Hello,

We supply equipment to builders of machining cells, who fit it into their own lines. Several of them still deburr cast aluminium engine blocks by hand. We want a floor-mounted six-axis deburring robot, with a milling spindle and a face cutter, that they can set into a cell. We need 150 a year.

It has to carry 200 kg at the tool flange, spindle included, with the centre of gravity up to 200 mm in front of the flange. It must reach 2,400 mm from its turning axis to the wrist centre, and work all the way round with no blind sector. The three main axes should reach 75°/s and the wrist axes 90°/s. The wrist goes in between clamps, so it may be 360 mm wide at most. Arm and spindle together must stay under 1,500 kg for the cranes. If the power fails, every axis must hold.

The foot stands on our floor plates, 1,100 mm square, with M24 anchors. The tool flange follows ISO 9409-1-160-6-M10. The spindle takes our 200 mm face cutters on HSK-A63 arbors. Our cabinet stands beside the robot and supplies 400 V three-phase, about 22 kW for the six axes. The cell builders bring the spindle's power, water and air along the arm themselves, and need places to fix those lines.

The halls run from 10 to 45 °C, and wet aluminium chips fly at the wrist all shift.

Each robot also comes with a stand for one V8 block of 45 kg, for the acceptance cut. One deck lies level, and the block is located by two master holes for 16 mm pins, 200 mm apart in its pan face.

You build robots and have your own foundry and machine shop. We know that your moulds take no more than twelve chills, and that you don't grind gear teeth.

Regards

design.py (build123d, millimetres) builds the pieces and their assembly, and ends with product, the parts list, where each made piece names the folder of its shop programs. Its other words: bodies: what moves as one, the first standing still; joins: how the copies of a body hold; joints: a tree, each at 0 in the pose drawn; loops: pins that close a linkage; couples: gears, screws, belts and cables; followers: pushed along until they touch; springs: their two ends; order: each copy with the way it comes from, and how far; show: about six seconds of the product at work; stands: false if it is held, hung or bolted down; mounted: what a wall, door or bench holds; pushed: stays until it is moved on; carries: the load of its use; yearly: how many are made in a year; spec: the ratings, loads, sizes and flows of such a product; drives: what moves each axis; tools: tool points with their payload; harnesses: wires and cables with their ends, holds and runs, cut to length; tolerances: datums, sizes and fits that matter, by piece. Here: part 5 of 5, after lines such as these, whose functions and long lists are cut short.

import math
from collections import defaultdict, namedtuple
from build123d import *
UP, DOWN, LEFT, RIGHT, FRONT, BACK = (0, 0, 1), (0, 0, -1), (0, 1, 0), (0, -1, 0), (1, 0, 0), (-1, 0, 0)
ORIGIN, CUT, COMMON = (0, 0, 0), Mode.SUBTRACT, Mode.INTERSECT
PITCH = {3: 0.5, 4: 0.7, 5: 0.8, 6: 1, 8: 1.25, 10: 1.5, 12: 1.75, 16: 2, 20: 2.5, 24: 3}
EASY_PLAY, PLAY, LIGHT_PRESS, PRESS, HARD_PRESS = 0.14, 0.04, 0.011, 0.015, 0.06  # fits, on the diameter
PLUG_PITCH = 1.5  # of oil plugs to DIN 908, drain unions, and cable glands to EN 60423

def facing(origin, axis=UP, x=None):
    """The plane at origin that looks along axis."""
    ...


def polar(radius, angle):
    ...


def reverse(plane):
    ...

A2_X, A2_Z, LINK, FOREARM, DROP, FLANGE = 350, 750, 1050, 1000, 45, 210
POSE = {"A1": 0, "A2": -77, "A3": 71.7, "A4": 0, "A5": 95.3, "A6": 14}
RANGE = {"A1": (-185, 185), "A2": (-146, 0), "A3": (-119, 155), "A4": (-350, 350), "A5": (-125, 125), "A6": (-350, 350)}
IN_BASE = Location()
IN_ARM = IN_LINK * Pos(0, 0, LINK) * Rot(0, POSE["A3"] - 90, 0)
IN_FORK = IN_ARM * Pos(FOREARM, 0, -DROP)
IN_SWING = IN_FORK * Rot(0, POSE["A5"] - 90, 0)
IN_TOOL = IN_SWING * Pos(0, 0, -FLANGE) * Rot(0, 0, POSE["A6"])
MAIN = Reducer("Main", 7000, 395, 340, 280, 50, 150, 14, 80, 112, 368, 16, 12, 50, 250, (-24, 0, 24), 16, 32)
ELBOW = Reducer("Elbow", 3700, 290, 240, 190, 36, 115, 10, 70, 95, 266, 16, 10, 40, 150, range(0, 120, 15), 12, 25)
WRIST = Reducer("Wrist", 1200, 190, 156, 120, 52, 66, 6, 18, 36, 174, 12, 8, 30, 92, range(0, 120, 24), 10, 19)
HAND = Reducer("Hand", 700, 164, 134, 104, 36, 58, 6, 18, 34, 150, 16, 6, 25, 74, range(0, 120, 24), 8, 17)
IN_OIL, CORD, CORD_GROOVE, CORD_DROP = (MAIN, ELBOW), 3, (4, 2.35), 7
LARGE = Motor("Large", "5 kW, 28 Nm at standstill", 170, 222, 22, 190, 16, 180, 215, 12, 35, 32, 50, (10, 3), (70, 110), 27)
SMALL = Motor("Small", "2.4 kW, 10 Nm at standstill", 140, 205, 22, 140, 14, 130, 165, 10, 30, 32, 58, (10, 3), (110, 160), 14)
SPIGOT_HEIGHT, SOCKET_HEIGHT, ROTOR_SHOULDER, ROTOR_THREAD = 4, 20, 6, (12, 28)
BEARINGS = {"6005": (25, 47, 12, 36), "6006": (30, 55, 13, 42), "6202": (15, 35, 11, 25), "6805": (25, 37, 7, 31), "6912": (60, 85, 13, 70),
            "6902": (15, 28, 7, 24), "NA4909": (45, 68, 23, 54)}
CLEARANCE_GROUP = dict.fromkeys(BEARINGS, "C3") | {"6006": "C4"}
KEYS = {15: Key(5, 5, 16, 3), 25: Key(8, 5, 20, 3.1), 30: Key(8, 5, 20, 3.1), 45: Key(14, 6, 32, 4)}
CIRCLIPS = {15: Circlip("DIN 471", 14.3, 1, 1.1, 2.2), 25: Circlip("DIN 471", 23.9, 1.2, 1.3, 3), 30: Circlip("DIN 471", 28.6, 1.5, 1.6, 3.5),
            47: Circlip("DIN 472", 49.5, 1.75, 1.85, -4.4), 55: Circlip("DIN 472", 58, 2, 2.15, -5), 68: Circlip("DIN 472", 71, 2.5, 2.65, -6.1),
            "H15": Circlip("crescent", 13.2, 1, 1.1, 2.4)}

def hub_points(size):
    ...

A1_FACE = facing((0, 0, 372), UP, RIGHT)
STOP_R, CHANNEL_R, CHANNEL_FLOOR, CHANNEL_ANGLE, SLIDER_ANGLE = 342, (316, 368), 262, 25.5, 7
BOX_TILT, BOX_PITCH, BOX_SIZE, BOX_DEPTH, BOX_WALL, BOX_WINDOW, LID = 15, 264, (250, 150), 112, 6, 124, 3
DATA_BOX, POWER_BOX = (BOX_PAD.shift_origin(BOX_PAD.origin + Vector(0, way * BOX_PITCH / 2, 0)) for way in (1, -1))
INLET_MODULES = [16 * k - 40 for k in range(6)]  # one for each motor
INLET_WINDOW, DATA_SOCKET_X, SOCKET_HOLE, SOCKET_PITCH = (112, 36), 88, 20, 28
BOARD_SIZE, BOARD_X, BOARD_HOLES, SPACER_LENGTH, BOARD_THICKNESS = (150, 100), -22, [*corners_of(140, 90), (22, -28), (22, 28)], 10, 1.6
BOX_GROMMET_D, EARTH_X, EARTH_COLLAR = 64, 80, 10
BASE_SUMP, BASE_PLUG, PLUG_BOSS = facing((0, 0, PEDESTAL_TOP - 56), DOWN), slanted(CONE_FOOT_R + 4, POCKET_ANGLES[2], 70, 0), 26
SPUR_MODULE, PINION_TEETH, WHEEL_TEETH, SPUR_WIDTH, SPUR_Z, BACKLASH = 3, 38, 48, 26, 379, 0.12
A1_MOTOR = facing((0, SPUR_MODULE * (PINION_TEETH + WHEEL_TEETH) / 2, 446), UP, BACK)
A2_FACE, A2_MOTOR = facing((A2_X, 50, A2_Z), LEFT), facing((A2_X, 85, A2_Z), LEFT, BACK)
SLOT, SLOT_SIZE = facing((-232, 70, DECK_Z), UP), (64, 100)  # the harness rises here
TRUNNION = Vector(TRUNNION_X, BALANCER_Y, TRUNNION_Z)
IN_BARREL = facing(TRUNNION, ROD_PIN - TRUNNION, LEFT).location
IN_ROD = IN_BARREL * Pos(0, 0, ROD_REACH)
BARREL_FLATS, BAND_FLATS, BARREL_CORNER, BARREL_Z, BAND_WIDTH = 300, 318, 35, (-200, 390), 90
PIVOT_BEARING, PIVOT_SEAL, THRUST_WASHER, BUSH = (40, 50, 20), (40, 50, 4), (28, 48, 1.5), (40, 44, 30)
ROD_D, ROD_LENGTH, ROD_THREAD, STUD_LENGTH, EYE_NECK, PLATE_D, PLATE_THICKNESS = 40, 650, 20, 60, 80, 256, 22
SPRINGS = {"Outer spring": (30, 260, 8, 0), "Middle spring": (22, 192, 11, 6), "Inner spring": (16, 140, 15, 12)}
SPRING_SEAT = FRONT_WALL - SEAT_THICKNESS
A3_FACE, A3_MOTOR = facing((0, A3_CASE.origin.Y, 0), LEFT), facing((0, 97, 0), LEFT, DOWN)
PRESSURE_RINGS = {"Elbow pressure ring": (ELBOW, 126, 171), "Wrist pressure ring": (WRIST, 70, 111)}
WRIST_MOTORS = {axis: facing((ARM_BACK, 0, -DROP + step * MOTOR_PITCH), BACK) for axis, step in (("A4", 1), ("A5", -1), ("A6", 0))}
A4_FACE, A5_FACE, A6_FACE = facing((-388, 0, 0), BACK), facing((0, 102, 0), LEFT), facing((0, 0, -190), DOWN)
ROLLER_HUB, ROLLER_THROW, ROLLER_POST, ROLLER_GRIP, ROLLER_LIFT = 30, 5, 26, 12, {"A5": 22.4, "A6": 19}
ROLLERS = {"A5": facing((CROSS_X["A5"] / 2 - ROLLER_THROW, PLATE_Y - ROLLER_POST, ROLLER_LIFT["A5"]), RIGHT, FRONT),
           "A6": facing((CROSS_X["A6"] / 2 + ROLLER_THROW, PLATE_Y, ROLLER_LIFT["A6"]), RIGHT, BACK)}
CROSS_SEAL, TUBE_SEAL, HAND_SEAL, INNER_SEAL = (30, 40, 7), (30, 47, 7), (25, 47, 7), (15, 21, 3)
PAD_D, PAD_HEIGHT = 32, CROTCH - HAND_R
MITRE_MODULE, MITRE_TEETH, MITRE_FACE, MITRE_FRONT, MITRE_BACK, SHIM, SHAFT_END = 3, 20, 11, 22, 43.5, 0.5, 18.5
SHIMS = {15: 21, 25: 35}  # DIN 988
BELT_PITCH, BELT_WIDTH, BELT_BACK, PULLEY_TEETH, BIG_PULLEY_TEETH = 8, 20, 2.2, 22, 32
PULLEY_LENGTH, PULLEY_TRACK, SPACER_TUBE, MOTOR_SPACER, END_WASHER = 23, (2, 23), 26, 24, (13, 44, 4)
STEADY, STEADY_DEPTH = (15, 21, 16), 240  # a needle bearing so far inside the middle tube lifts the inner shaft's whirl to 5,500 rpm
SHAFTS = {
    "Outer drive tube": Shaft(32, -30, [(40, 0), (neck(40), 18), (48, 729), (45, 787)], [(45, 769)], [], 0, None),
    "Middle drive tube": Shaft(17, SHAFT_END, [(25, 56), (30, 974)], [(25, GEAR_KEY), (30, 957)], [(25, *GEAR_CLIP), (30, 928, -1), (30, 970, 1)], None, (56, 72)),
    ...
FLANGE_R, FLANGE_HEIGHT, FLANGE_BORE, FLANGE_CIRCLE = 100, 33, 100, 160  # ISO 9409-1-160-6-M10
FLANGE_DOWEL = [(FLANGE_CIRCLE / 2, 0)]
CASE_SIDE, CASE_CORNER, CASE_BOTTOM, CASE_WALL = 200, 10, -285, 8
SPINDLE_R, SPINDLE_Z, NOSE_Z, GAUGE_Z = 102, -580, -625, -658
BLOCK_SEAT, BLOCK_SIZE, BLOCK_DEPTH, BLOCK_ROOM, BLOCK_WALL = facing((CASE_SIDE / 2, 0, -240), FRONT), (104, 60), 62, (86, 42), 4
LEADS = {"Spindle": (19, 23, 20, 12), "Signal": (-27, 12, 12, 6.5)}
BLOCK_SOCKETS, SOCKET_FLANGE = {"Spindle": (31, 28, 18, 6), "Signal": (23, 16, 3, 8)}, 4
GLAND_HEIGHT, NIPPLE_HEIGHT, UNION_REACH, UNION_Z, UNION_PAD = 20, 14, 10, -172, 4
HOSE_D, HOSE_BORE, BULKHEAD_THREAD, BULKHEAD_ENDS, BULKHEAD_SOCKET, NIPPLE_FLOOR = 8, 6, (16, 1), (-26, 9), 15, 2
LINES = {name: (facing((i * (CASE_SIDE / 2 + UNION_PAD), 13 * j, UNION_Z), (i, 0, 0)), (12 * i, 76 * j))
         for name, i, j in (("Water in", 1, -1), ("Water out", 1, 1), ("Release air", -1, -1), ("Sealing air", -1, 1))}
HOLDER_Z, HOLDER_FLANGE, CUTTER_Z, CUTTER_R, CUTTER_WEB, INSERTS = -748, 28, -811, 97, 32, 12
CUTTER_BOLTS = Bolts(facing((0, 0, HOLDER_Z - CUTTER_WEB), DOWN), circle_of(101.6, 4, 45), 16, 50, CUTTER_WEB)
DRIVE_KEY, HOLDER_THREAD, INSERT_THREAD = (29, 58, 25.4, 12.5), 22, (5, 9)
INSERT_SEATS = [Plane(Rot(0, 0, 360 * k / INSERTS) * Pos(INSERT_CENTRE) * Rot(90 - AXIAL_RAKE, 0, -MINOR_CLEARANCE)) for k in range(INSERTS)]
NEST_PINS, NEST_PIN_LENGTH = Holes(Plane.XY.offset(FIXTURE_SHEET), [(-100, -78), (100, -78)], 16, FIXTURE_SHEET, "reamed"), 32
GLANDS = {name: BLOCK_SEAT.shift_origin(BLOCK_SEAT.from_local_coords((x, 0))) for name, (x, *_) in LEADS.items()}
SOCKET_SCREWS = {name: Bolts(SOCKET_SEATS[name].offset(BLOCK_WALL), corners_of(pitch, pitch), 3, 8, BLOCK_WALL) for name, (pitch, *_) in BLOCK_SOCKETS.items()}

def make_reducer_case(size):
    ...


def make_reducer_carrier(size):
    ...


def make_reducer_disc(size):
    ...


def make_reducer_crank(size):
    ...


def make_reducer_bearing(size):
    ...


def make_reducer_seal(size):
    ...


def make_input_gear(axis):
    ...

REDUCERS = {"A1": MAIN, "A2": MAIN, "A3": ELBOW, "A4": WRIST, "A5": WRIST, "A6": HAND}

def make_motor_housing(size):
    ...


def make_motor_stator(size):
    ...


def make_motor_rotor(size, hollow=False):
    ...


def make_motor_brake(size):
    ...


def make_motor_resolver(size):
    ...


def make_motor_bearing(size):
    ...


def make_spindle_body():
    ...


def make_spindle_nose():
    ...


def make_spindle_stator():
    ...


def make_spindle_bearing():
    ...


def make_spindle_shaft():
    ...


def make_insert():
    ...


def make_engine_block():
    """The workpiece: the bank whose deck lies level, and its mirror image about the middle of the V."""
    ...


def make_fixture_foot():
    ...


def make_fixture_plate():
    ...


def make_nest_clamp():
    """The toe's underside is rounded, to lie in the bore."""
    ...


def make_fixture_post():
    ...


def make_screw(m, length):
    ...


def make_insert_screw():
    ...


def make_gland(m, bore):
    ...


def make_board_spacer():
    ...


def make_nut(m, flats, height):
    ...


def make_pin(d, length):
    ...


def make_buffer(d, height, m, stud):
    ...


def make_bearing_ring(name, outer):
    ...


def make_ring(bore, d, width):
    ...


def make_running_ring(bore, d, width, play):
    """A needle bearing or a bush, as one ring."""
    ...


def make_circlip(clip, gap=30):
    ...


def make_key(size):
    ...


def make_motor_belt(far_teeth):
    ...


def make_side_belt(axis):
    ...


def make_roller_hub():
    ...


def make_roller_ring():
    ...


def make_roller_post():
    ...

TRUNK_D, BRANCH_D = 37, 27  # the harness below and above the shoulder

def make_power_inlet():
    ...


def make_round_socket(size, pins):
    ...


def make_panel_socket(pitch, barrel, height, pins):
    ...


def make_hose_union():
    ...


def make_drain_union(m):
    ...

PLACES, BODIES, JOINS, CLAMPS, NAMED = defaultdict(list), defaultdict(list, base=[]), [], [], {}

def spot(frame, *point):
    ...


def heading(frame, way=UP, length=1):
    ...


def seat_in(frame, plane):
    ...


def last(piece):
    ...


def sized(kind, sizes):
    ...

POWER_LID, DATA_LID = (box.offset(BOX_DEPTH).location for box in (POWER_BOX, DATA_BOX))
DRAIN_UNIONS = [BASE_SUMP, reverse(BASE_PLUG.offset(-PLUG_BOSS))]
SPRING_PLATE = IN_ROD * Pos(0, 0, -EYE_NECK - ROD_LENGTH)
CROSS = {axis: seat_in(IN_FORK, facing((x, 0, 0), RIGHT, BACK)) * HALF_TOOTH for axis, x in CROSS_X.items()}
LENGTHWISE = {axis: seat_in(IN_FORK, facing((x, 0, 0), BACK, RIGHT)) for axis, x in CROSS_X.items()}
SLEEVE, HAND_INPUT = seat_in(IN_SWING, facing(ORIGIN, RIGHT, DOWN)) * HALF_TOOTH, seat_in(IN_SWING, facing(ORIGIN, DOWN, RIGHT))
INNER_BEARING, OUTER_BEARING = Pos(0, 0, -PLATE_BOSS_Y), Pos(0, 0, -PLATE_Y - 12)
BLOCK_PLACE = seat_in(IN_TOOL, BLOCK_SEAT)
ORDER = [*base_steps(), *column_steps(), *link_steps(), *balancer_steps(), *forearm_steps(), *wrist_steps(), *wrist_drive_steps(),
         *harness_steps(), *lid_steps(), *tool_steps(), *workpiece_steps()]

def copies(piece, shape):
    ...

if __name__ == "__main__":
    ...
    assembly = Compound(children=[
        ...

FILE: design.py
        *copies("Circlip H15", make_circlip(CIRCLIPS["H15"], gap=130)),  # Circlip H15
        *copies("Circlip 15", make_circlip(CIRCLIPS[15])),  # Circlip 15
        *copies("Circlip 25", make_circlip(CIRCLIPS[25])),  # Circlip 25
        *copies("Circlip 30", make_circlip(CIRCLIPS[30])),  # Circlip 30
        *copies("Circlip 47", make_circlip(CIRCLIPS[47])),  # Circlip 47
        *copies("Circlip 55", make_circlip(CIRCLIPS[55])),  # Circlip 55
        *copies("Circlip 68", make_circlip(CIRCLIPS[68])),  # Circlip 68
        *copies("Shim 15", make_ring(15, SHIMS[15], SHIM)),  # Shim 15
        *copies("Shim 25", make_ring(25, SHIMS[25], SHIM)),  # Shim 25
        *copies("End washer", make_ring(*END_WASHER)),  # End washer
        *copies("Needle bearing", make_running_ring(STEADY[0], STEADY[1] + 2 * PRESS, STEADY[2], 0.05)),  # Needle bearing
        *copies("Wrist buffer", make_buffer(PAD_D, PAD_HEIGHT, 6, 8)),  # Wrist buffer
        *copies("Bearing 6005 inner", make_bearing_ring("6005", outer=False)),  # Bearing 6005 inner
        *copies("Bearing 6005 outer", make_bearing_ring("6005", outer=True)),  # Bearing 6005 outer
        *copies("Wrist reducer case", make_reducer_case(WRIST)),  # Wrist reducer case
        *copies("Wrist reducer carrier", make_reducer_carrier(WRIST)),  # Wrist reducer carrier
        *copies("A4 input gear", make_input_gear("A4")),  # A4 input gear
        *copies("Wrist reducer seal", make_reducer_seal(WRIST)),  # Wrist reducer seal
        *copies("Wrist reducer bearing", make_reducer_bearing(WRIST)),  # Wrist reducer bearing
        *copies("Wrist reducer disc", make_reducer_disc(WRIST)),  # Wrist reducer disc
        *copies("Wrist reducer crank", make_reducer_crank(WRIST)),  # Wrist reducer crank
        *copies("Key 8x5x20", make_key(KEYS[25])),  # Key 8x5x20
        *copies("Key 14x6x32", make_key(KEYS[45])),  # Key 14x6x32
        *copies("Key 5x5x16", make_key(KEYS[15])),  # Key 5x5x16
        *copies("A5 input gear", make_input_gear("A5")),  # A5 input gear
        *copies("Hand reducer case", make_reducer_case(HAND)),  # Hand reducer case
        *copies("Hand reducer carrier", make_reducer_carrier(HAND)),  # Hand reducer carrier
        *copies("A6 input gear", make_input_gear("A6")),  # A6 input gear
        *copies("Hand reducer seal", make_reducer_seal(HAND)),  # Hand reducer seal
        *copies("Hand reducer bearing", make_reducer_bearing(HAND)),  # Hand reducer bearing
        *copies("Hand reducer disc", make_reducer_disc(HAND)),  # Hand reducer disc
        *copies("Hand reducer crank", make_reducer_crank(HAND)),  # Hand reducer crank
        *copies("Bearing 6912 inner", make_bearing_ring("6912", outer=False)),  # Bearing 6912 inner
        *copies("Bearing 6912 outer", make_bearing_ring("6912", outer=True)),  # Bearing 6912 outer
        *copies("Roller hub", make_roller_hub()),  # Roller hub
        *copies("Roller ring", make_roller_ring()),  # Roller ring
        *copies("Side belt 536", make_side_belt("A6")),  # Side belt 536
        *copies("Roller post", make_roller_post()),  # Roller post
        *copies("Side belt 680", make_side_belt("A5")),  # Side belt 680
        *copies("Dowel 10x20", make_pin(10, 20)),  # Dowel 10x20
        *copies("Dowel 12x24", make_pin(12, 24)),  # Dowel 12x24
        *copies("Small motor stator", make_motor_stator(SMALL)),  # Small motor stator
        *copies("Small motor rotor", make_motor_rotor(SMALL)),  # Small motor rotor
        *copies("Small motor housing", make_motor_housing(SMALL)),  # Small motor housing
        *copies("Small motor brake", make_motor_brake(SMALL)),  # Small motor brake
        *copies("Small motor resolver", make_motor_resolver(SMALL)),  # Small motor resolver
        *copies("Small motor bearing", make_motor_bearing(SMALL)),  # Small motor bearing
        *copies("Belt 536", make_motor_belt(BIG_PULLEY_TEETH)),  # Belt 536
        *copies("Belt 496", make_motor_belt(PULLEY_TEETH)),  # Belt 496
        *copies("Small motor hollow rotor", make_motor_rotor(SMALL, hollow=True)),  # Small motor hollow rotor
        *copies("Power inlet", make_power_inlet()),  # Power inlet
        *copies("Nut M4", make_nut(4, 7, 3.2)),  # Nut M4
        *copies("Round socket", make_round_socket(23, 8)),  # Round socket
        *copies("Board spacer", make_board_spacer()),  # Board spacer
        *copies("Hose union", make_hose_union()),  # Hose union
        *copies("Drain union", make_drain_union(12)),  # Drain union
        *copies("Spindle body", make_spindle_body()),  # Spindle body
        *copies("Spindle nose", make_spindle_nose()),  # Spindle nose
        *copies("Spindle stator", make_spindle_stator()),  # Spindle stator
        *copies("Spindle shaft", make_spindle_shaft()),  # Spindle shaft
        *copies("Spindle bearing", make_spindle_bearing()),  # Spindle bearing
        *copies("Spindle socket", make_panel_socket(*BLOCK_SOCKETS["Spindle"])),  # Spindle socket
        *copies("Signal socket", make_panel_socket(*BLOCK_SOCKETS["Signal"])),  # Signal socket
        *copies("Spindle gland", make_gland(*LEADS["Spindle"][2:])),  # Spindle gland
        *copies("Signal gland", make_gland(*LEADS["Signal"][2:])),  # Signal gland
        *copies("Insert", make_insert()),  # Insert
        *copies("Insert screw", make_insert_screw()),  # Insert screw
        *copies("Engine block", make_engine_block()),  # Engine block
        *copies("Fixture foot", make_fixture_foot()),  # Fixture foot
        *copies("Fixture post", make_fixture_post()),  # Fixture post
        *copies("Fixture plate", make_fixture_plate()),  # Fixture plate
        *copies("Nest clamp", make_nest_clamp()),  # Nest clamp
        *copies("Dowel 16x32", make_pin(NEST_PINS.d, NEST_PIN_LENGTH)),  # Dowel 16x32
        *copies("Screw M6x60", make_screw(6, 60)),  # Screw M6x60
        *copies("Screw M6x16", make_screw(6, 16)),  # Screw M6x16
        *copies("Screw M12x50", make_screw(12, 50)),  # Screw M12x50
        *copies("Screw M12x25", make_screw(12, 25)),  # Screw M12x25
        *copies("Screw M16x50", make_screw(16, 50)),  # Screw M16x50
        *copies("Screw M12x35", make_screw(12, 35)),  # Screw M12x35
        *copies("Screw M6x12", make_screw(6, 12)),  # Screw M6x12
        *copies("Screw M10x40", make_screw(10, 40)),  # Screw M10x40
        *copies("Screw M16x40", make_screw(16, 40)),  # Screw M16x40
        *copies("Screw M20x50", make_screw(20, 50)),  # Screw M20x50
        *copies("Screw M12x40", make_screw(12, 40)),  # Screw M12x40
        *copies("Screw M8x30", make_screw(8, 30)),  # Screw M8x30
        *copies("Screw M6x20", make_screw(6, 20)),  # Screw M6x20
        *copies("Screw M6x25", make_screw(6, 25)),  # Screw M6x25
        *copies("Screw M5x30", make_screw(5, 30)),  # Screw M5x30
        *copies("Screw M10x30", make_screw(10, 30)),  # Screw M10x30
        *copies("Screw M8x50", make_screw(8, 50)),  # Screw M8x50
        *copies("Screw M5x50", make_screw(5, 50)),  # Screw M5x50
        *copies("Screw M8x100", make_screw(8, 100)),  # Screw M8x100
        *copies("Screw M4x12", make_screw(4, 12)),  # Screw M4x12
        *copies("Screw M3x6", make_screw(3, 6)),  # Screw M3x6
        *copies("Screw M5x12", make_screw(5, 12)),  # Screw M5x12
        *copies("Screw M8x25", make_screw(8, 25)),  # Screw M8x25
        *copies("Screw M3x8", make_screw(3, 8)),  # Screw M3x8
        *copies("Screw M10x50", make_screw(10, 50)),  # Screw M10x50
        *copies("Screw M4x60", make_screw(4, 60)),  # Screw M4x60
        *copies("Screw M12x70", make_screw(12, 70)),  # Screw M12x70
    ])

# ---------------------------------------------------------------- Pieces

ORANGE, BLACK, GREEN = "#e2500a paint", "#121212 paint", "#4d5a32 paint"
IRON, A356, ALLOY, C45, TEMPERED = "ductile iron", "aluminium A356", "aluminium 6061-T6", "steel C45", "alloy steel 42CrMo4"
BONDED_LIDS = ["Power lid", "Data lid"]  # left unpainted, so that the housing of its socket earths each
# A356 comes from the foundry aged to T6, and 42CrMo4 from the mill tempered
MADE = [
    (IRON, BLACK, ["Base"]), (IRON, ORANGE, ["Column", "Link arm"]), (A356, BLACK, ["Connector box", "Barrel"]),
    (A356, ORANGE, ["Forearm", "Wrist housing", "Fork", "Side plate", "Swing housing", "Belt cover"]), (A356, GREEN, ["Spindle box"]),
    (IRON, "blackened steel", ["Spring plate", "Spring seat"]), (ALLOY, ORANGE, ["Side cap"]), (ALLOY, GREEN, ["Spindle adapter", "Top plate", "Socket block"]),
    ("mild steel S235", BLACK, ["Barrel lid", "Base hatch"]), ("mild steel S235", ORANGE, ["Slot cover", "Belt hatch"]),
    ("mild steel S235", "blackened steel", BONDED_LIDS),  # black-passivated zinc
    ("HDPE", "white plastic", ["Sliding stop"]), ("FR4", "green plastic", ["Resolver board"]), ("wear steel 450 HB", "blackened steel", list(PRESSURE_RINGS)),
    ("spring steel", "blackened steel", list(SPRINGS)), ("hardened shaft steel", "blackened steel", ["Balancer rod"]),
    (C45, "blackened steel", ["Stop plate", "Rod eye", "Guide tube", "Pinion carrier", "Spacer tube", "Motor spacer", "Pinion spacer"]),
    (C45, "blackened steel", ["Swing pulley", "Tube pulley", "Nest clamp"]),
    ("case-hardening steel 16MnCr5", "blackened steel", ["Trunnion pin", "Rod pin"]),
    (TEMPERED, "blackened steel", ["Stop dog", "Tool flange"]), (TEMPERED, "steel", list(SHAFTS)),
    ("mild steel S235", "#c4ccc2 paint", ["Fixture foot", "Fixture post", "Fixture plate"])]
PIECES = {name: {"folder": name.lower().replace(" ", "_"), "material": material, "finish": finish} for material, finish, names in MADE for name in names}


def thread(d, z0, z1, male=True, x=0, y=0, fine=0):
    return {"male": male, "d": d, "pitch": fine or PITCH[d], "from": [x, y, z0], "to": [x, y, z1]}


def bought(name, material, finish, grams, *threads):
    return {"bought": name, "material": material, "finish": finish, "grams": round(grams, 1), **({"threads": list(threads)} if threads else {})}


# Case, carrier, disc, crank, bearing, seal and input gear
REDUCER_GRAMS = {MAIN: (32000, 36000, 7000, 1850, 1000, 70, 2500), ELBOW: (13000, 13500, 2700, 620, 700, 40, 1900),
                 WRIST: (3600, 2700, 540, 90, 220, 16, 600), HAND: (2300, 1900, 400, 65, 150, 12, 380)}
for axis, size in REDUCERS.items():
    tilt = " for 15 kNm of tilt, 30 kNm in a stop" if size is MAIN else ""
    unit = f"cycloidal reducer {size.rated} Nm, {size.d} mm, with shaft seals and main bearings{tilt}"
    *masses, seal, gear = REDUCER_GRAMS[size]
    for part, grams in zip(("case", "carrier", "disc", "crank", "bearing"), masses):
        tapped = [thread(size.hub_m, 0, -size.hub_thread, False, x, y) for x, y in hub_points(size) if part == "carrier"]
        PIECES[f"{size.name} reducer {part}"] = bought(unit, "steel", ORANGE if part == "case" else "steel", grams, *tapped)
    PIECES[f"{size.name} reducer seal"] = bought(unit, "rubber FKM", "black rubber", seal)
    if size in IN_OIL:
        PIECES[f"{size.name} reducer O-ring"] = bought(unit, "rubber FKM", "black rubber", size.body / 25)
    PIECES[f"{axis} input gear"] = bought(unit, "steel", "steel", gear)
for size in (LARGE, SMALL):
    unit = f"AC servomotor 400 V {size.rating}, 3000 rpm, with 24 V brake and resolver"
    for part, share, material, finish in (("housing", 0.29, "aluminium", BLACK), ("stator", 0.34, "steel", "copper"), ("rotor", 0.22, "steel", "steel"),
                                          ("brake", 0.12, "steel", "blackened steel"), ("resolver", 0.005, "steel", "brass"), ("bearing", 0.012, "steel", "steel")):
        PIECES[f"{size.name} motor {part}"] = bought(unit, material, finish, 1000 * share * size.kg)
PIECES["Small motor hollow rotor"] = dict(PIECES["Small motor rotor"])  # the A6 motor has a splined bore in place of its shaft end
for size in (LARGE, SMALL):
    PIECES[f"{size.name} motor rotor"]["threads"] = [thread(ROTOR_THREAD[0], -size.reach, ROTOR_THREAD[1] - size.reach, False)]
for part, grams, finish in (("body", 19000, "#77777c paint"), ("nose", 700, GREEN), ("stator", 15000, "copper"), ("shaft", 13000, "steel"), ("bearing", 650, "steel")):
    PIECES[f"Spindle {part}"] = bought("water-cooled motor spindle 400 V 12 kW, 200 mm, HSK-A63 with drawbar clamp, "
                                       "three drawbar sensors and a speed sensor", "steel", finish, grams)
# Screws are of class 12.9 and go in with thread locker; lids, covers and motor flanges lie on flange sealant
PIECES |= {name: {"bought": name.replace("Screw", "ISO4762")} for name in PLACES if name.startswith("Screw")}
PIECES |= {f"Bearing {name} {ring}": bought(f"{'ball' if name.isdigit() else 'needle roller'} bearing {name} 2RS {CLEARANCE_GROUP[name]}", "steel", "steel",
                                          share * (d ** 2 - bore ** 2) * width)
           for name, (bore, d, width, _) in BEARINGS.items() for ring, share in (("inner", 0.0017), ("outer", 0.0025))}
PIECES |= {name: bought(f"toothed belt HTD {name[-3:]}-8M-20", "rubber CR", "black rubber", 0.09 * int(name[-3:]))
           for name in ("Belt 496", "Belt 536", "Side belt 536", "Side belt 680")}
PIECES |= {sized("Seal", size): bought(sized("radial lip seal", size), "rubber FKM", "black rubber", size[1] * size[2] / 30)
           for size in (PIVOT_SEAL, CROSS_SEAL, TUBE_SEAL, HAND_SEAL, INNER_SEAL)}
PIECES |= {f"Circlip {d}": {**bought(f"circlip {clip.kind} {d}x{clip.thickness}", "spring steel", "blackened steel", clip.groove ** 2 / 300),
                            "flexible": True} for d, clip in CIRCLIPS.items()}
PIECES |= {sized("Key", size[:3]): bought(sized("parallel key DIN 6885 A", size[:3]), "steel", "steel", math.prod(size[:3]) / 140) for size in KEYS.values()}
PIECES |= {f"Shim {d}": bought(sized("shim ring DIN 988", (d, outside, SHIM)), "steel", "steel", (outside ** 2 - d ** 2) * SHIM / 160) for d, outside in SHIMS.items()}
# At 18 and 9 m/s the gears need flanks that are ground after hardening, so they are a gear maker's stock sizes
PIECES |= {name: bought(f"spur gear m{SPUR_MODULE} z{teeth}, bore {LARGE.shaft} {band_of_bore}, hardened, flanks ground to quality 5", "steel", "steel", grams)
           for name, teeth, band_of_bore, grams in (("Spur pinion", PINION_TEETH, "F7", 1900), ("Spur wheel", WHEEL_TEETH, "H7", 3100))}
PIECES |= {name: bought(f"toothed pulley HTD {PULLEY_TEETH}-8M-20 with one flange, bore {bore} with keyway", "steel", "blackened steel", grams)
           for name, bore, grams in (("Pulley", "25 H7", 280), ("Middle pulley", "30 F7", 270), ("Motor pulley", "32 F7", 270))}
PIECES |= {name: bought(f"spiral mitre gear m{MITRE_MODULE} z{MITRE_TEETH} {hand} hand, bore {bore}, hardened, flanks ground", "steel", "steel", grams)
           for name, hand, bore, grams in (("Mitre gear", "right", 25, 230), ("Cross mitre gear", "left", 25, 230), ("Inner mitre gear", "right", "15 P7", 240))}
PIECES |= {
    **{name: {"bought": name.replace("Dowel", "ISO2338")} for name in PLACES if name.startswith("Dowel")},
    "Stud": bought("stud bolt DIN 976 M20x60, class 10.9", "steel", "blackened steel", 125, thread(ROD_THREAD, 0, -STUD_LENGTH)),
    "Insert screw": bought("insert screw M5x12, Torx, for an ISO 6987 hole", "steel", "blackened steel", 2, thread(5, -2.5, -12)),
    "Insert": bought("carbide insert APFT 200408", "carbide", "#6b5420 paint", 10),
    "Tool holder": bought("face mill arbor HSK-A63, spigot 60, with two drive keys, DIN 6357", "steel", "steel", 4200,
                          *(thread(CUTTER_BOLTS.m, HOLDER_Z, HOLDER_Z + HOLDER_THREAD, False, x, y) for x, y in CUTTER_BOLTS.points)),
    "Cutter body": bought("face milling cutter 200 mm, 12 pockets, ISO 6462 form C", "steel", "#2c2a3c paint", 8600,
                          *({**thread(INSERT_THREAD[0], 0, 0, False), "from": list(seat.origin), "to": list(seat.offset(-INSERT_THREAD[1]).origin)}
                            for seat in INSERT_SEATS)),
    **{f"Roller {part}": bought("flanged toothed idler 22-8M-20, on ball bearings and an eccentric hub", "steel", "steel", grams)
       for part, grams in (("hub", 150), ("ring", 170))},
    "Roller post": bought("spacer sleeve 16 x 8.4 x 26", "steel", "steel", 30), "End washer": bought(sized("washer DIN 440", END_WASHER), "steel", "steel", 43),
    "Needle bearing": bought("sealed needle roller bearing HK 1516 2RS", "steel", "steel", 15),
    "Pivot bearing": bought("needle roller bearing NK 40/20", "steel", "steel", 80),
    "Thrust washer": bought(sized("PTFE-lined thrust washer", THRUST_WASHER), "bronze", "bronze", 13),
    "Bush": bought(sized("PTFE-lined wrapped bush", BUSH), "bronze", "bronze", 40),
    "Grease nipple": bought("grease nipple DIN 71412 A M12", "steel", "blackened steel", 11, thread(12, 0, -7)),
    "Oil plug": bought("screw plug DIN 908 M12x1.5 with sealing ring", "steel", ORANGE, 12, thread(12, 0, -10, fine=PLUG_PITCH)),
    "Zeroing cartridge": bought("gauge cartridge M8 with sprung pin and cap", "steel", ORANGE, 12, thread(8, 0, -10)),
    "Buffer": bought("polyurethane stop buffer 40x28 with M8 stud", "TPU", "black rubber", 60, thread(8, 0, -12)),
    "Wrist buffer": bought("polyurethane stop buffer 32x6 with M6 stud", "TPU", "black rubber", 14, thread(6, 0, -8)),
    "Hole cap": bought("push-in cap 26", "LDPE", "#e2500a plastic", 2), "Pin cap": bought("push-in cap 40", "LDPE", "#e2500a plastic", 4),
    "Board spacer": bought("hexagon spacer M3x10, tapped through", "brass", "brass", 2, thread(3, SPACER_LENGTH, 0, False)),
    "Earth stud": bought("earth stud M6 with hexagon collar", "brass", "brass", 13, thread(6, 0, -10), thread(6, EARTH_COLLAR, EARTH_COLLAR + 10)),
    "Earth nut": {"bought": "ISO4032 M6"}, "Nut M4": {"bought": "ISO4032 M4"},
    "Trunk clamp": bought(f"block clamp DIN 3015, {TRUNK_D} mm", "PP", "#e2500a plastic", 66),
    "Branch clamp": bought(f"block clamp DIN 3015, {BRANCH_D} mm", "PP", "#e2500a plastic", 76),
    "Grommet": bought("split grommet 54 x 46", "rubber NBR", "black rubber", 20),
    "Box grommet": bought("split grommet 64 x 56", "rubber NBR", "black rubber", 28),
    "Power inlet": bought("heavy-duty bulkhead connector 24 B, 690 V 40 A, six modules of four power contacts for 1 to 6 mm2 and two brake contacts "
                          "for 0.5 to 2.5 mm2, frame with earth and screen clamps", "aluminium", "grey paint", 480),
    "Round socket": bought("M23 flange socket, 8 pins", "brass", "nickel", 55),
    **{f"{name} socket": bought(f"{kind}, for rear mounting", "brass", finish, grams,
                                *(thread(3, 0, -SOCKET_FLANGE, False, x, y) for x, y in SOCKET_SCREWS[name].points))
       for name, kind, finish, grams in (("Spindle", "M23 power flange socket, 6 pins, 630 V 28 A, shell earthed", GREEN, 55),
                                         ("Signal", "M12 flange socket, 8 pins, A-coded", BLACK, 35))},
    "Screw M3x8": {"bought": "ISO4762 M3x8", "finish": "stainless steel"},
    **{f"{name} gland": bought(f"cable gland M{m}x{PLUG_PITCH} with an insert for single cores, IP68", "brass", "nickel", m * m / 12,
                               thread(m, 0, -CASE_WALL, fine=PLUG_PITCH))
       for name, (_, _, m, _) in LEADS.items()},

    "Drain union": bought("push-in union M12x1.5 for 10 mm hose", "brass", "nickel", 20, thread(12, 0, -UNION_REACH, fine=PLUG_PITCH)),
    "Hose union": bought("push-in bulkhead union M16x1, with a collet for 8 mm hose at each end", "brass", GREEN, 32,
                         thread(BULKHEAD_THREAD[0], 0, BULKHEAD_ENDS[0] + 3, fine=BULKHEAD_THREAD[1])),
    "Engine block": {**bought("V8 engine block, the workpiece", "aluminium", "#8a8a8c paint", 45000), "prop": True}}

# ---------------------------------------------------------------- Joints and drives

# With 200 kg at the rated load centre, A3 holds about 3,400 N m, and A2 4,600 to 5,200 beyond what the counterbalance takes.
# A1's bearings then carry 11.7 kN m of tilt, and 21.6 when A2 is stopped with its peak torque.
# Reducer ratio, rated and peak torque at the joint in N m, degrees a second
GEARING = {"A1": (165, 4600, 13000, 86), "A2": (235, 5570, 14500, 76), "A3": (213, 3700, 9300, 84),
           "A4": (119, 1200, 3000, 100), "A5": (161, 1200, 3000, 110), "A6": (97, 700, 1750, 184)}
AXES = {"A1": ("base", "column", A1_FACE.offset(-45).location), "A2": ("column", "link", A2_FACE.offset(-45).location),
        "A3": ("link", "arm", seat_in(IN_ARM, A3_FACE.offset(-35))), "A4": ("arm", "fork", seat_in(IN_FORK, reverse(A4_FACE.offset(-20)))),
        "A5": ("fork", "swing", seat_in(IN_FORK, A5_FACE.offset(-20))), "A6": ("swing", "tool", seat_in(IN_SWING, reverse(A6_FACE.offset(-18))))}


def hinge(name, on, moves, where, **more):
    return {"name": name, "type": "hinge", "on": on, "moves": moves, "at": spot(where, *ORIGIN), "axis": heading(where), **more}


def spinner(body, on, where):
    return hinge(body, on, body, where)


def couple(follows, drive, between, **how):
    return {"follows": follows, "drive": drive, "between": between, **how}


SLIDER_TRAVEL = CHANNEL_ANGLE - SLIDER_ANGLE
JOINTS = [
    *(hinge(axis, *AXES[axis], range=[limit - POSE[axis] for limit in RANGE[axis]]) for axis in AXES),
    hinge("spindle", "tool", "cutter", IN_TOOL * Pos(0, 0, NOSE_Z + 24)),
    hinge("sliding stop", "base", "slider", Pos(0, 0, CHANNEL_FLOOR), range=[-SLIDER_TRAVEL, SLIDER_TRAVEL]),
    hinge("trunnion", "column", "barrel", facing(TRUNNION, LEFT).location),
    {"name": "balancer rod", "type": "slide", "on": "barrel", "moves": "rod", "at": spot(IN_BARREL, 0, 0, BARREL_Z[1]), "axis": heading(IN_BARREL)},
    spinner("A1 input", "column", A1_FACE.location), spinner("A1 rotor", "column", A1_MOTOR.location),
    spinner("A2 rotor", "column", A2_MOTOR.location), spinner("A3 rotor", "arm", seat_in(IN_ARM, A3_MOTOR)),
    *(spinner(f"{axis} rotor", "arm", seat_in(IN_ARM, WRIST_MOTORS[axis])) for axis in ("A4", "A5")),
    spinner("A4 tube", "arm", seat_in(IN_FORK, A4_FACE)), spinner("A5 tube", "fork", LENGTHWISE["A5"] * INNER_BEARING),
    spinner("A6 shaft", "fork", LENGTHWISE["A6"] * INNER_BEARING),
    *(spinner(f"{axis} cross", "fork", CROSS[axis] * INNER_BEARING) for axis in CROSS),
    spinner("A5 input", "fork", seat_in(IN_FORK, reverse(A5_FACE))), spinner("A6 sleeve", "swing", SLEEVE * INNER_BEARING),
    spinner("A6 input", "swing", HAND_INPUT * Pos(0, 0, 64)),
    *(spinner(f"{axis} roller", "fork", seat_in(IN_FORK, seat) * Pos(ROLLER_THROW, 0, 12)) for axis, seat in ROLLERS.items())]
# Each wrist couple is given with the other wrist axes still. The A5 motor also follows A4, and the A6 motor both A4 and A5, turn for
# turn, and the belts drive their rollers
COUPLES = [
    *(couple(body, axis, NAMED[axis, "gearing"][AXES[axis][1]], ratio=way * GEARING[axis][0], unit=True) for axis, body, way in (
        ("A1", "A1 input", 1), ("A2", "A2 rotor", -1), ("A3", "A3 rotor", 1), ("A4", "A4 tube", 1), ("A5", "A5 input", 1), ("A6", "A6 input", -1))),
    couple("A1 rotor", "A1 input", ["Spur pinion-1", "Spur wheel-1"], ratio=-WHEEL_TEETH / PINION_TEETH),
    couple("A4 rotor", "A4 tube", [NAMED["A4 rotor"], "Tube pulley-1"], belt="Belt 536-1"),
    couple("A5 cross", "A5 input", [NAMED["A5 cross"], NAMED["A5 input"]], belt="Side belt 680-1"),
    couple("A5 tube", "A5 cross", [NAMED["A5 tube", "gear"], NAMED["A5 cross", "gear"]], ratio=-1),
    couple("A5 rotor", "A5 tube", [NAMED["A5 rotor"], NAMED["A5 tube"]], belt="Belt 496-1"),
    couple("A6 sleeve", "A6 input", [NAMED["A6 sleeve", "gear"], NAMED["A6 input", "gear"]], ratio=-1),
    couple("A6 cross", "A6 sleeve", [NAMED["A6 cross"], NAMED["A6 sleeve"]], belt="Side belt 536-1"),
    couple("A6 shaft", "A6 cross", ["Inner mitre gear-1", NAMED["A6 cross", "gear"]], ratio=-1)]


def over(x, y, lift, turns, **wrist):
    """Joint values that hold the cutter upright over (x, y), lift above the deck, after so many turns of the spindle."""
    out, high = math.hypot(x, y) - A2_X, IN_FORK.position.Z + lift - A2_Z
    fore, span = math.hypot(FOREARM, DROP), math.hypot(out, high)
    lean = math.degrees(math.atan2(out, high) - math.acos((LINK ** 2 + span ** 2 - fore ** 2) / (2 * LINK * span)))
    bend = math.degrees(math.acos((span ** 2 - LINK ** 2 - fore ** 2) / (2 * LINK * fore)) - math.atan2(DROP, FOREARM))
    a2, a3 = lean - 90 - POSE["A2"], bend - POSE["A3"]
    return {"A1": math.degrees(math.atan2(y, x)), "A2": a2, "A3": a3, "A4": 0, "A5": -a2 - a3, "A6": 0, "spindle": -360 * turns, **wrist}


SHOW = [{"move": move, "seconds": seconds} for move, seconds in (
    (over(1720, 50, 3, 2), 0.6), (over(1860, 50, 3, 4), 0.6), (over(1600, 50, 160, 6), 0.6), (over(1330, 50, 3, 8), 0.7),
    (over(1460, 50, 3, 10), 0.6), (over(1590, 50, 3, 12), 0.6), (over(1590, 0, 250, 13), 0.6),
    (over(900, -1300, 300, 13, A4=70, A5=-130, A6=120), 1.5), (over(1590, 0, 250, 13), 1.3), (over(IN_FORK.position.X, 0, 0, 14), 0.6))]


# ---------------------------------------------------------------- Wiring

# The cabinet is left out. Its six amplifiers feed the motors through the power inlet with 400 V three-phase: A1 and A2 take 14 A
# (40 A peak), A3 10 A (26 A), A4 to A6 5 A (15 A peak). Its brake outputs give 24 V, 1 A each, over two more cores of each motor cable, and
# its stop circuit cuts amplifiers and brakes. The round socket brings 24 V, 0.3 A and the RS-485 line to the resolver board, which
# makes 12 V and 3.3 V and reads each motor's resolver and temperature sensor. Each motor cable's screen lies in a clamp of the inlet's frame
# and in its plug's shell; each resolver cable's screen ends on the last pin of its header.
# The cabinet fuses the 400 V lines, and the board its own 24 V. Base, column, link arm and forearm each have an earth stud.
# The spindle's inverter gives 400 V, 22 A and earth to the M23 socket, and reads the thermistor at the M12 socket. There the cabinet also
# feeds the spindle's four sensors with 24 V, 0.1 A and reads them: it starts the spindle only on CLAMPED, and opens the release air only when
# SPEED shows standstill. These lines, water and air come through the cell's own dress pack, for which link arm and forearm have tapped pads.
SPINDLE_SIGNALS = ["CLAMPED", "SENSOR_24V", "RELEASED", "NO_TOOL", "PTC_A", "PTC_B", "SENSOR_0V", "SPEED"]
DATA_CORES = ["+24V", "GND", "DATA_A", "DATA_B"]
POWER_CORES = [("U", "black"), ("V", "brown"), ("W", "grey"), ("PE", "green-yellow"), ("BRAKE", "red 1 mm2"), ("BRAKE_0V", "blue 1 mm2")]
SIGNAL_COLOURS = ["white", "brown", "green", "yellow", "grey", "pink", "blue", "red", "black"]
RESOLVER_SIGNALS = ["SIN_P", "SIN_N", "COS_P", "COS_N", "TEMP"]


def resolver_cores(axis):
    return ["EXC_P", "EXC_N", *(f"{signal}_{axis}" for signal in RESOLVER_SIGNALS), "GND", "SCREEN"]


def end(on, by, frame, point, out, **more):
    return {"on": on, "by": by, "at": spot(frame, *point), "out": heading(frame, out), **more}


def breakout(frame, point, along):
    return {"at": spot(frame, *point), "along": heading(frame, Vector(along).normalized())}


def led(frame, *points):
    return [spot(frame, *point) for point in points]


def motor_ends(index, axis):
    """Both ends of a motor's two cables."""
    housing, size, where = NAMED[axis, "sockets"]
    keyed = {"keyed": "numbered sleeves, and the length of each branch"}
    angled = {"exit": heading(where, Vector(PLUG_EXITS[axis]).normalized())} if axis in PLUG_EXITS else {}
    return {f"{axis} inlet": end("Power inlet-1", "ferrule", POWER_LID, (INLET_MODULES[index], 0, LID - 12), DOWN, row=heading(POWER_LID, LEFT), pitch=4.5, amps=40),
            f"{axis} header": {"board": "Resolver board-1", "ref": f"J{index + 1}", **keyed},
            **{f"{axis} {kind}": end(housing, plug, where, (size.side / 2 + SOCKET_HEIGHT, 0, z), FRONT, **angled, **keyed)
               for kind, plug, z in zip(KINDS, ("M23 6", "M17 9"), size.sockets)}}


def motor_cables(axis):
    mm2, d, amps = {"A1": (4, 13.5, 14), "A2": (4, 13.5, 14), "A3": (2.5, 12, 10.2)}.get(axis, (1.0, 8.8, 5))
    return [{"kind": f"4x{mm2} + 2x1 screened robot cable 600 V", "d": d, "from": f"{axis} inlet", "to": f"{axis} power",
             "cores": [[net if net == "PE" else f"{net}_{axis}", str(pin), str(pin), colour, amps if pin < 4 else 0 if net == "PE" else 1]
                       for pin, (net, colour) in enumerate(POWER_CORES, 1)]},
            {"kind": "9x0.14 screened twisted-pair robot cable, the ninth core its drain", "d": 5.4, "from": f"{axis} header", "to": f"{axis} resolver",
             "cores": [[net, str(pin), str(pin), colour, 0.05] for pin, (net, colour) in enumerate(zip(resolver_cores(axis), SIGNAL_COLOURS), 1)]}]


def earth_ring(body):
    stud, where = NAMED[body, "earth"]
    return end(stud, "ring M6", where, (0, 0, EARTH_COLLAR), FRONT, row=heading(where))


def sleeved(*via):
    return {"via": list(via), "cover": "sleeve"}


def in_base(*points):
    return led(IN_BASE, *((*polar(r, angle), z) for r, angle, z in points))


def spindle_lead(lead, name, size, cores):
    x, gland = LEADS[lead][0], seat_in(IN_TOOL, GLANDS[lead])
    return {"name": name, "after": "Socket block-1",
            "ends": {"spindle": end("Spindle body-1", "lead", IN_TOOL, (-10, x, -190), UP),
                     "socket": end(f"{lead} socket-1", "solder", BLOCK_PLACE, (x, 0, BLOCK_DEPTH - 10), DOWN)},
            "runs": [sleeved("spindle", 280, *led(IN_TOOL, (28, x, -145), (66, x, -200)), *led(gland, (0, 0, -CASE_WALL), (0, 0, GLAND_HEIGHT)), "socket")],
            "wires": [[net, f"spindle.{pin}", f"socket.{pin}", f"{size} {colour}", amps] for pin, (net, colour, amps) in enumerate(cores, 1)]}


def spindle_hose(index, name):
    union, (x, y) = LINES[name]
    return {"name": name, "after": last("Hose union"),
            "ends": {"union": end(f"Hose union-{index + 1}", "fitting", seat_in(IN_TOOL, union), (0, 0, BULKHEAD_ENDS[0] + BULKHEAD_SOCKET), DOWN),
                     "spindle": end("Spindle body-1", "fitting", IN_TOOL, (x, y, CASE_BOTTOM + NIPPLE_FLOOR), UP)},
            "runs": [["union", 208, *led(IN_TOOL, (3 * x, 0.7 * y, -175)), "spindle"]],
            "cables": [{"kind": "PU hose 8x6", "d": 8, "from": "union", "to": "spindle"}]}


KINDS = ("power", "resolver")
PLUG_EXITS = {"A1": (0, -1, 0.6), "A3": LEFT, "A4": (0, 1, -0.5), "A5": (0, 1, -1.3), "A6": (0, 1, -0.7)}  # in the motor's frame
EARTHED = ("inlet", "column", "link", "arm")
WRIST_BRANCHES = {"A4": (422, 448), "A5": (162, 213), "A6": (269, 300)}
ARM_HARNESS = {
    "name": "Arm", "after": last("Small motor housing"),
    "ends": {**{name: plug for index, axis in enumerate(POSE) for name, plug in motor_ends(index, axis).items()},
             "inlet earth": end("Power inlet-1", "ferrule", POWER_LID, (-52, 0, LID - 12), DOWN),
             **{f"{body} earth": earth_ring(body) for body in EARTHED[1:]}},
    "holds": {**dict(zip(("base", "web", "drum", "lower link", "upper link", "elbow"), CLAMPS)),
              "data window": breakout(DATA_BOX.location, (0, 0, -20), DOWN), "power window": breakout(POWER_BOX.location, (0, 0, -20), DOWN),
              "flank": breakout(IN_ARM, (-190, 150, -265), (-1, 0, 0.6))},
    "runs": [*([f"{axis} header", 116, "data window"] for axis in POSE),
             *([f"{axis} inlet", length, "power window"] for axis, length in zip(POSE, (130, 124, 120, 120, 124, 130))),
             ["inlet earth", 140, "power window"], ["web", 125, "column earth"], ["lower link", 140, "link earth"], ["flank", 140, "arm earth"],
             sleeved("data window", 250, "base"), sleeved("power window", 450, *in_base((320, 180, 60)), "base"),
             # The loop of A1 rolls in the ring channel between the base's pedestal and its wall
             sleeved("base", 1760, *in_base((340, 95, 60), (340, 60, 70), (330, 40, 160), (320, 62, 240), (300, 110, 220), (255, 150, 250)),
                     *led(SLOT.location, (0, 0, -60), ORIGIN), "web"),
             *(["web", length, *led(IN_BASE, (-140, 110, 720), (-125, 230, 650)), f"A1 {kind}"] for kind, length in zip(KINDS, (550, 520))),
             *(["web", length, *led(IN_BASE, (-60, 110, 730)), f"A2 {kind}"] for kind, length in zip(KINDS, (495, 515))),
             sleeved("web", 465, "drum"),
             sleeved("drum", 830, *led(IN_BASE, (220, 120, 1030), (330, 50, 1030), (330, -60, 1010)), "lower link"),
             sleeved("lower link", 115, "upper link"),
             sleeved("upper link", 1500, *led(IN_ARM, (-290, -70, -470), (-470, 20, -590), (-620, 90, -500), (-520, 70, -360)), "elbow"),
             *(["elbow", length, f"A3 {kind}"] for kind, length in zip(KINDS, (330, 365))),
             sleeved("elbow", 255, *led(IN_ARM, (-120, 80, -295)), "flank"),
             *(["flank", length, f"{axis} {kind}"] for axis, lengths in WRIST_BRANCHES.items() for kind, length in zip(KINDS, lengths))],
    "wires": [["PE", f"{a} earth.1", f"{b} earth.1", "2.5 mm2 flex green-yellow"] for a, b in zip(EARTHED, EARTHED[1:])],
    "cables": [cable for axis in POSE for cable in motor_cables(axis)]}
DATA_LEAD = {
    "name": "Data lead", "after": "Resolver board-1",
    "ends": {"socket": end("Round socket-1", "solder", DATA_LID, (DATA_SOCKET_X, 0, LID - 10), DOWN), "board": {"board": "Resolver board-1", "ref": "J7"}},
    "runs": [{"via": ["socket", 80, "board"], "cover": "twisted"}],
    "wires": [[net, f"socket.{pin}", f"board.{pin}", f"AWG24 {colour}", 0.3] for pin, (net, colour) in enumerate(zip(DATA_CORES, SIGNAL_COLOURS), 1)]}
EARTH_LEAD = {
    "name": "Earth lead", "after": "Earth stud-1",
    "ends": {"inlet": end("Power inlet-1", "ferrule", POWER_LID, (52, 0, LID - 12), DOWN), "stud": earth_ring("base")},
    "runs": [["inlet", 160, "stud"]],
    "wires": [["PE", "inlet.1", "stud.1", "4 mm2 green-yellow"]]}
DRAIN_HOSE = {
    "name": "A1 oil drain", "after": last("Drain union"),
    "ends": {name: end(f"Drain union-{k}", "fitting", seat.location, (0, 0, 6), UP) for k, (name, seat) in enumerate(zip(("sump", "wall"), DRAIN_UNIONS), 1)},
    "runs": [["sump", 495, *led(BASE_PLUG.location, (0, 0, -340)), "wall"]],
    "cables": [{"kind": "PU hose 10x7", "d": 10, "from": "sump", "to": "wall"}]}
HARNESSES = [DRAIN_HOSE, EARTH_LEAD, ARM_HARNESS, DATA_LEAD,
             spindle_lead("Spindle", "Spindle power", "4 mm2 silicone 600 V", [(net, colour, 0 if net == "PE" else 22) for net, colour in POWER_CORES[:4]]),
             spindle_lead("Signal", "Spindle signals", "AWG24", [(net, colour, 0.1) for net, colour in zip(SPINDLE_SIGNALS, SIGNAL_COLOURS)]),
             *(spindle_hose(index, name) for index, name in enumerate(LINES))]

product = {
    "name": "Six-axis deburring robot",
    "yearly": 150,
    "pieces": PIECES,
    "bodies": dict(BODIES),
    "joins": JOINS,
    "joints": JOINTS,
    "couples": COUPLES,
    "loops": [{"between": ["rod", "link"], "at": spot(IN_ROD, *ORIGIN), "axis": heading(IN_BASE, LEFT)}],
    "followers": [{"joint": "sliding stop", "between": [f"Stop plate-{k}", "Stop dog-1"], "pushed": True} for k in (1, 2)],
    "springs": [{"copy": f"{name}-1", "from": ["barrel", spot(IN_BARREL, 0, 0, SPRING_SEAT - size[3])], "to": ["rod", spot(SPRING_PLATE, 0, 0, size[3])]}
                for name, size in SPRINGS.items()],
    "drives": [*({"joint": axis, "by": NAMED[axis, "motor"], "rated": rated, "peak": peak, "speed": speed, "brake": True,
                  **({"with": "A4"} if axis in CROSS else {})} for axis, (_, rated, peak, speed) in GEARING.items()),
               {"joint": "spindle", "by": ["Spindle stator-1", "Spindle shaft-1"], "rated": 42, "peak": 55, "speed": 36000}],
    "tools": [{"on": "Tool flange-1", "at": spot(IN_TOOL, *ORIGIN), "payload_kg": 200}],  # the spindle counts toward it
    "carries": [{"on": ["Tool flange-1"], "newtons": 1962}],
    "harnesses": HARNESSES,
    "order": ORDER,
    "show": SHOW,
    "stands": False,
    "mounted": ["Base-1", "Fixture foot-1"],  # both are anchored to the floor
    # The side plate's dowel holes are reamed on into the fork. The flange's pin hole lies as closely to its centring bore as ISO 9409-1 asks.
    "tolerances": {"together": [["Fork", "Side plate"]],
                   **{piece: {"datums": [[FLANGE_R - 10, 0, 0], [FLANGE_BORE / 2, 0, 3]],
                              "features": [{"at": [*FLANGE_DOWEL[0], z], "size": "H7", "position": 0.03}]}
                      for piece, z in (("Tool flange", 4), ("Spindle adapter", -4))}},
    "spec": {"grams": 1418000, "volts": 400, "watts": 22000, "mates": [["Tool flange-1", "PCD 160"]]},
}
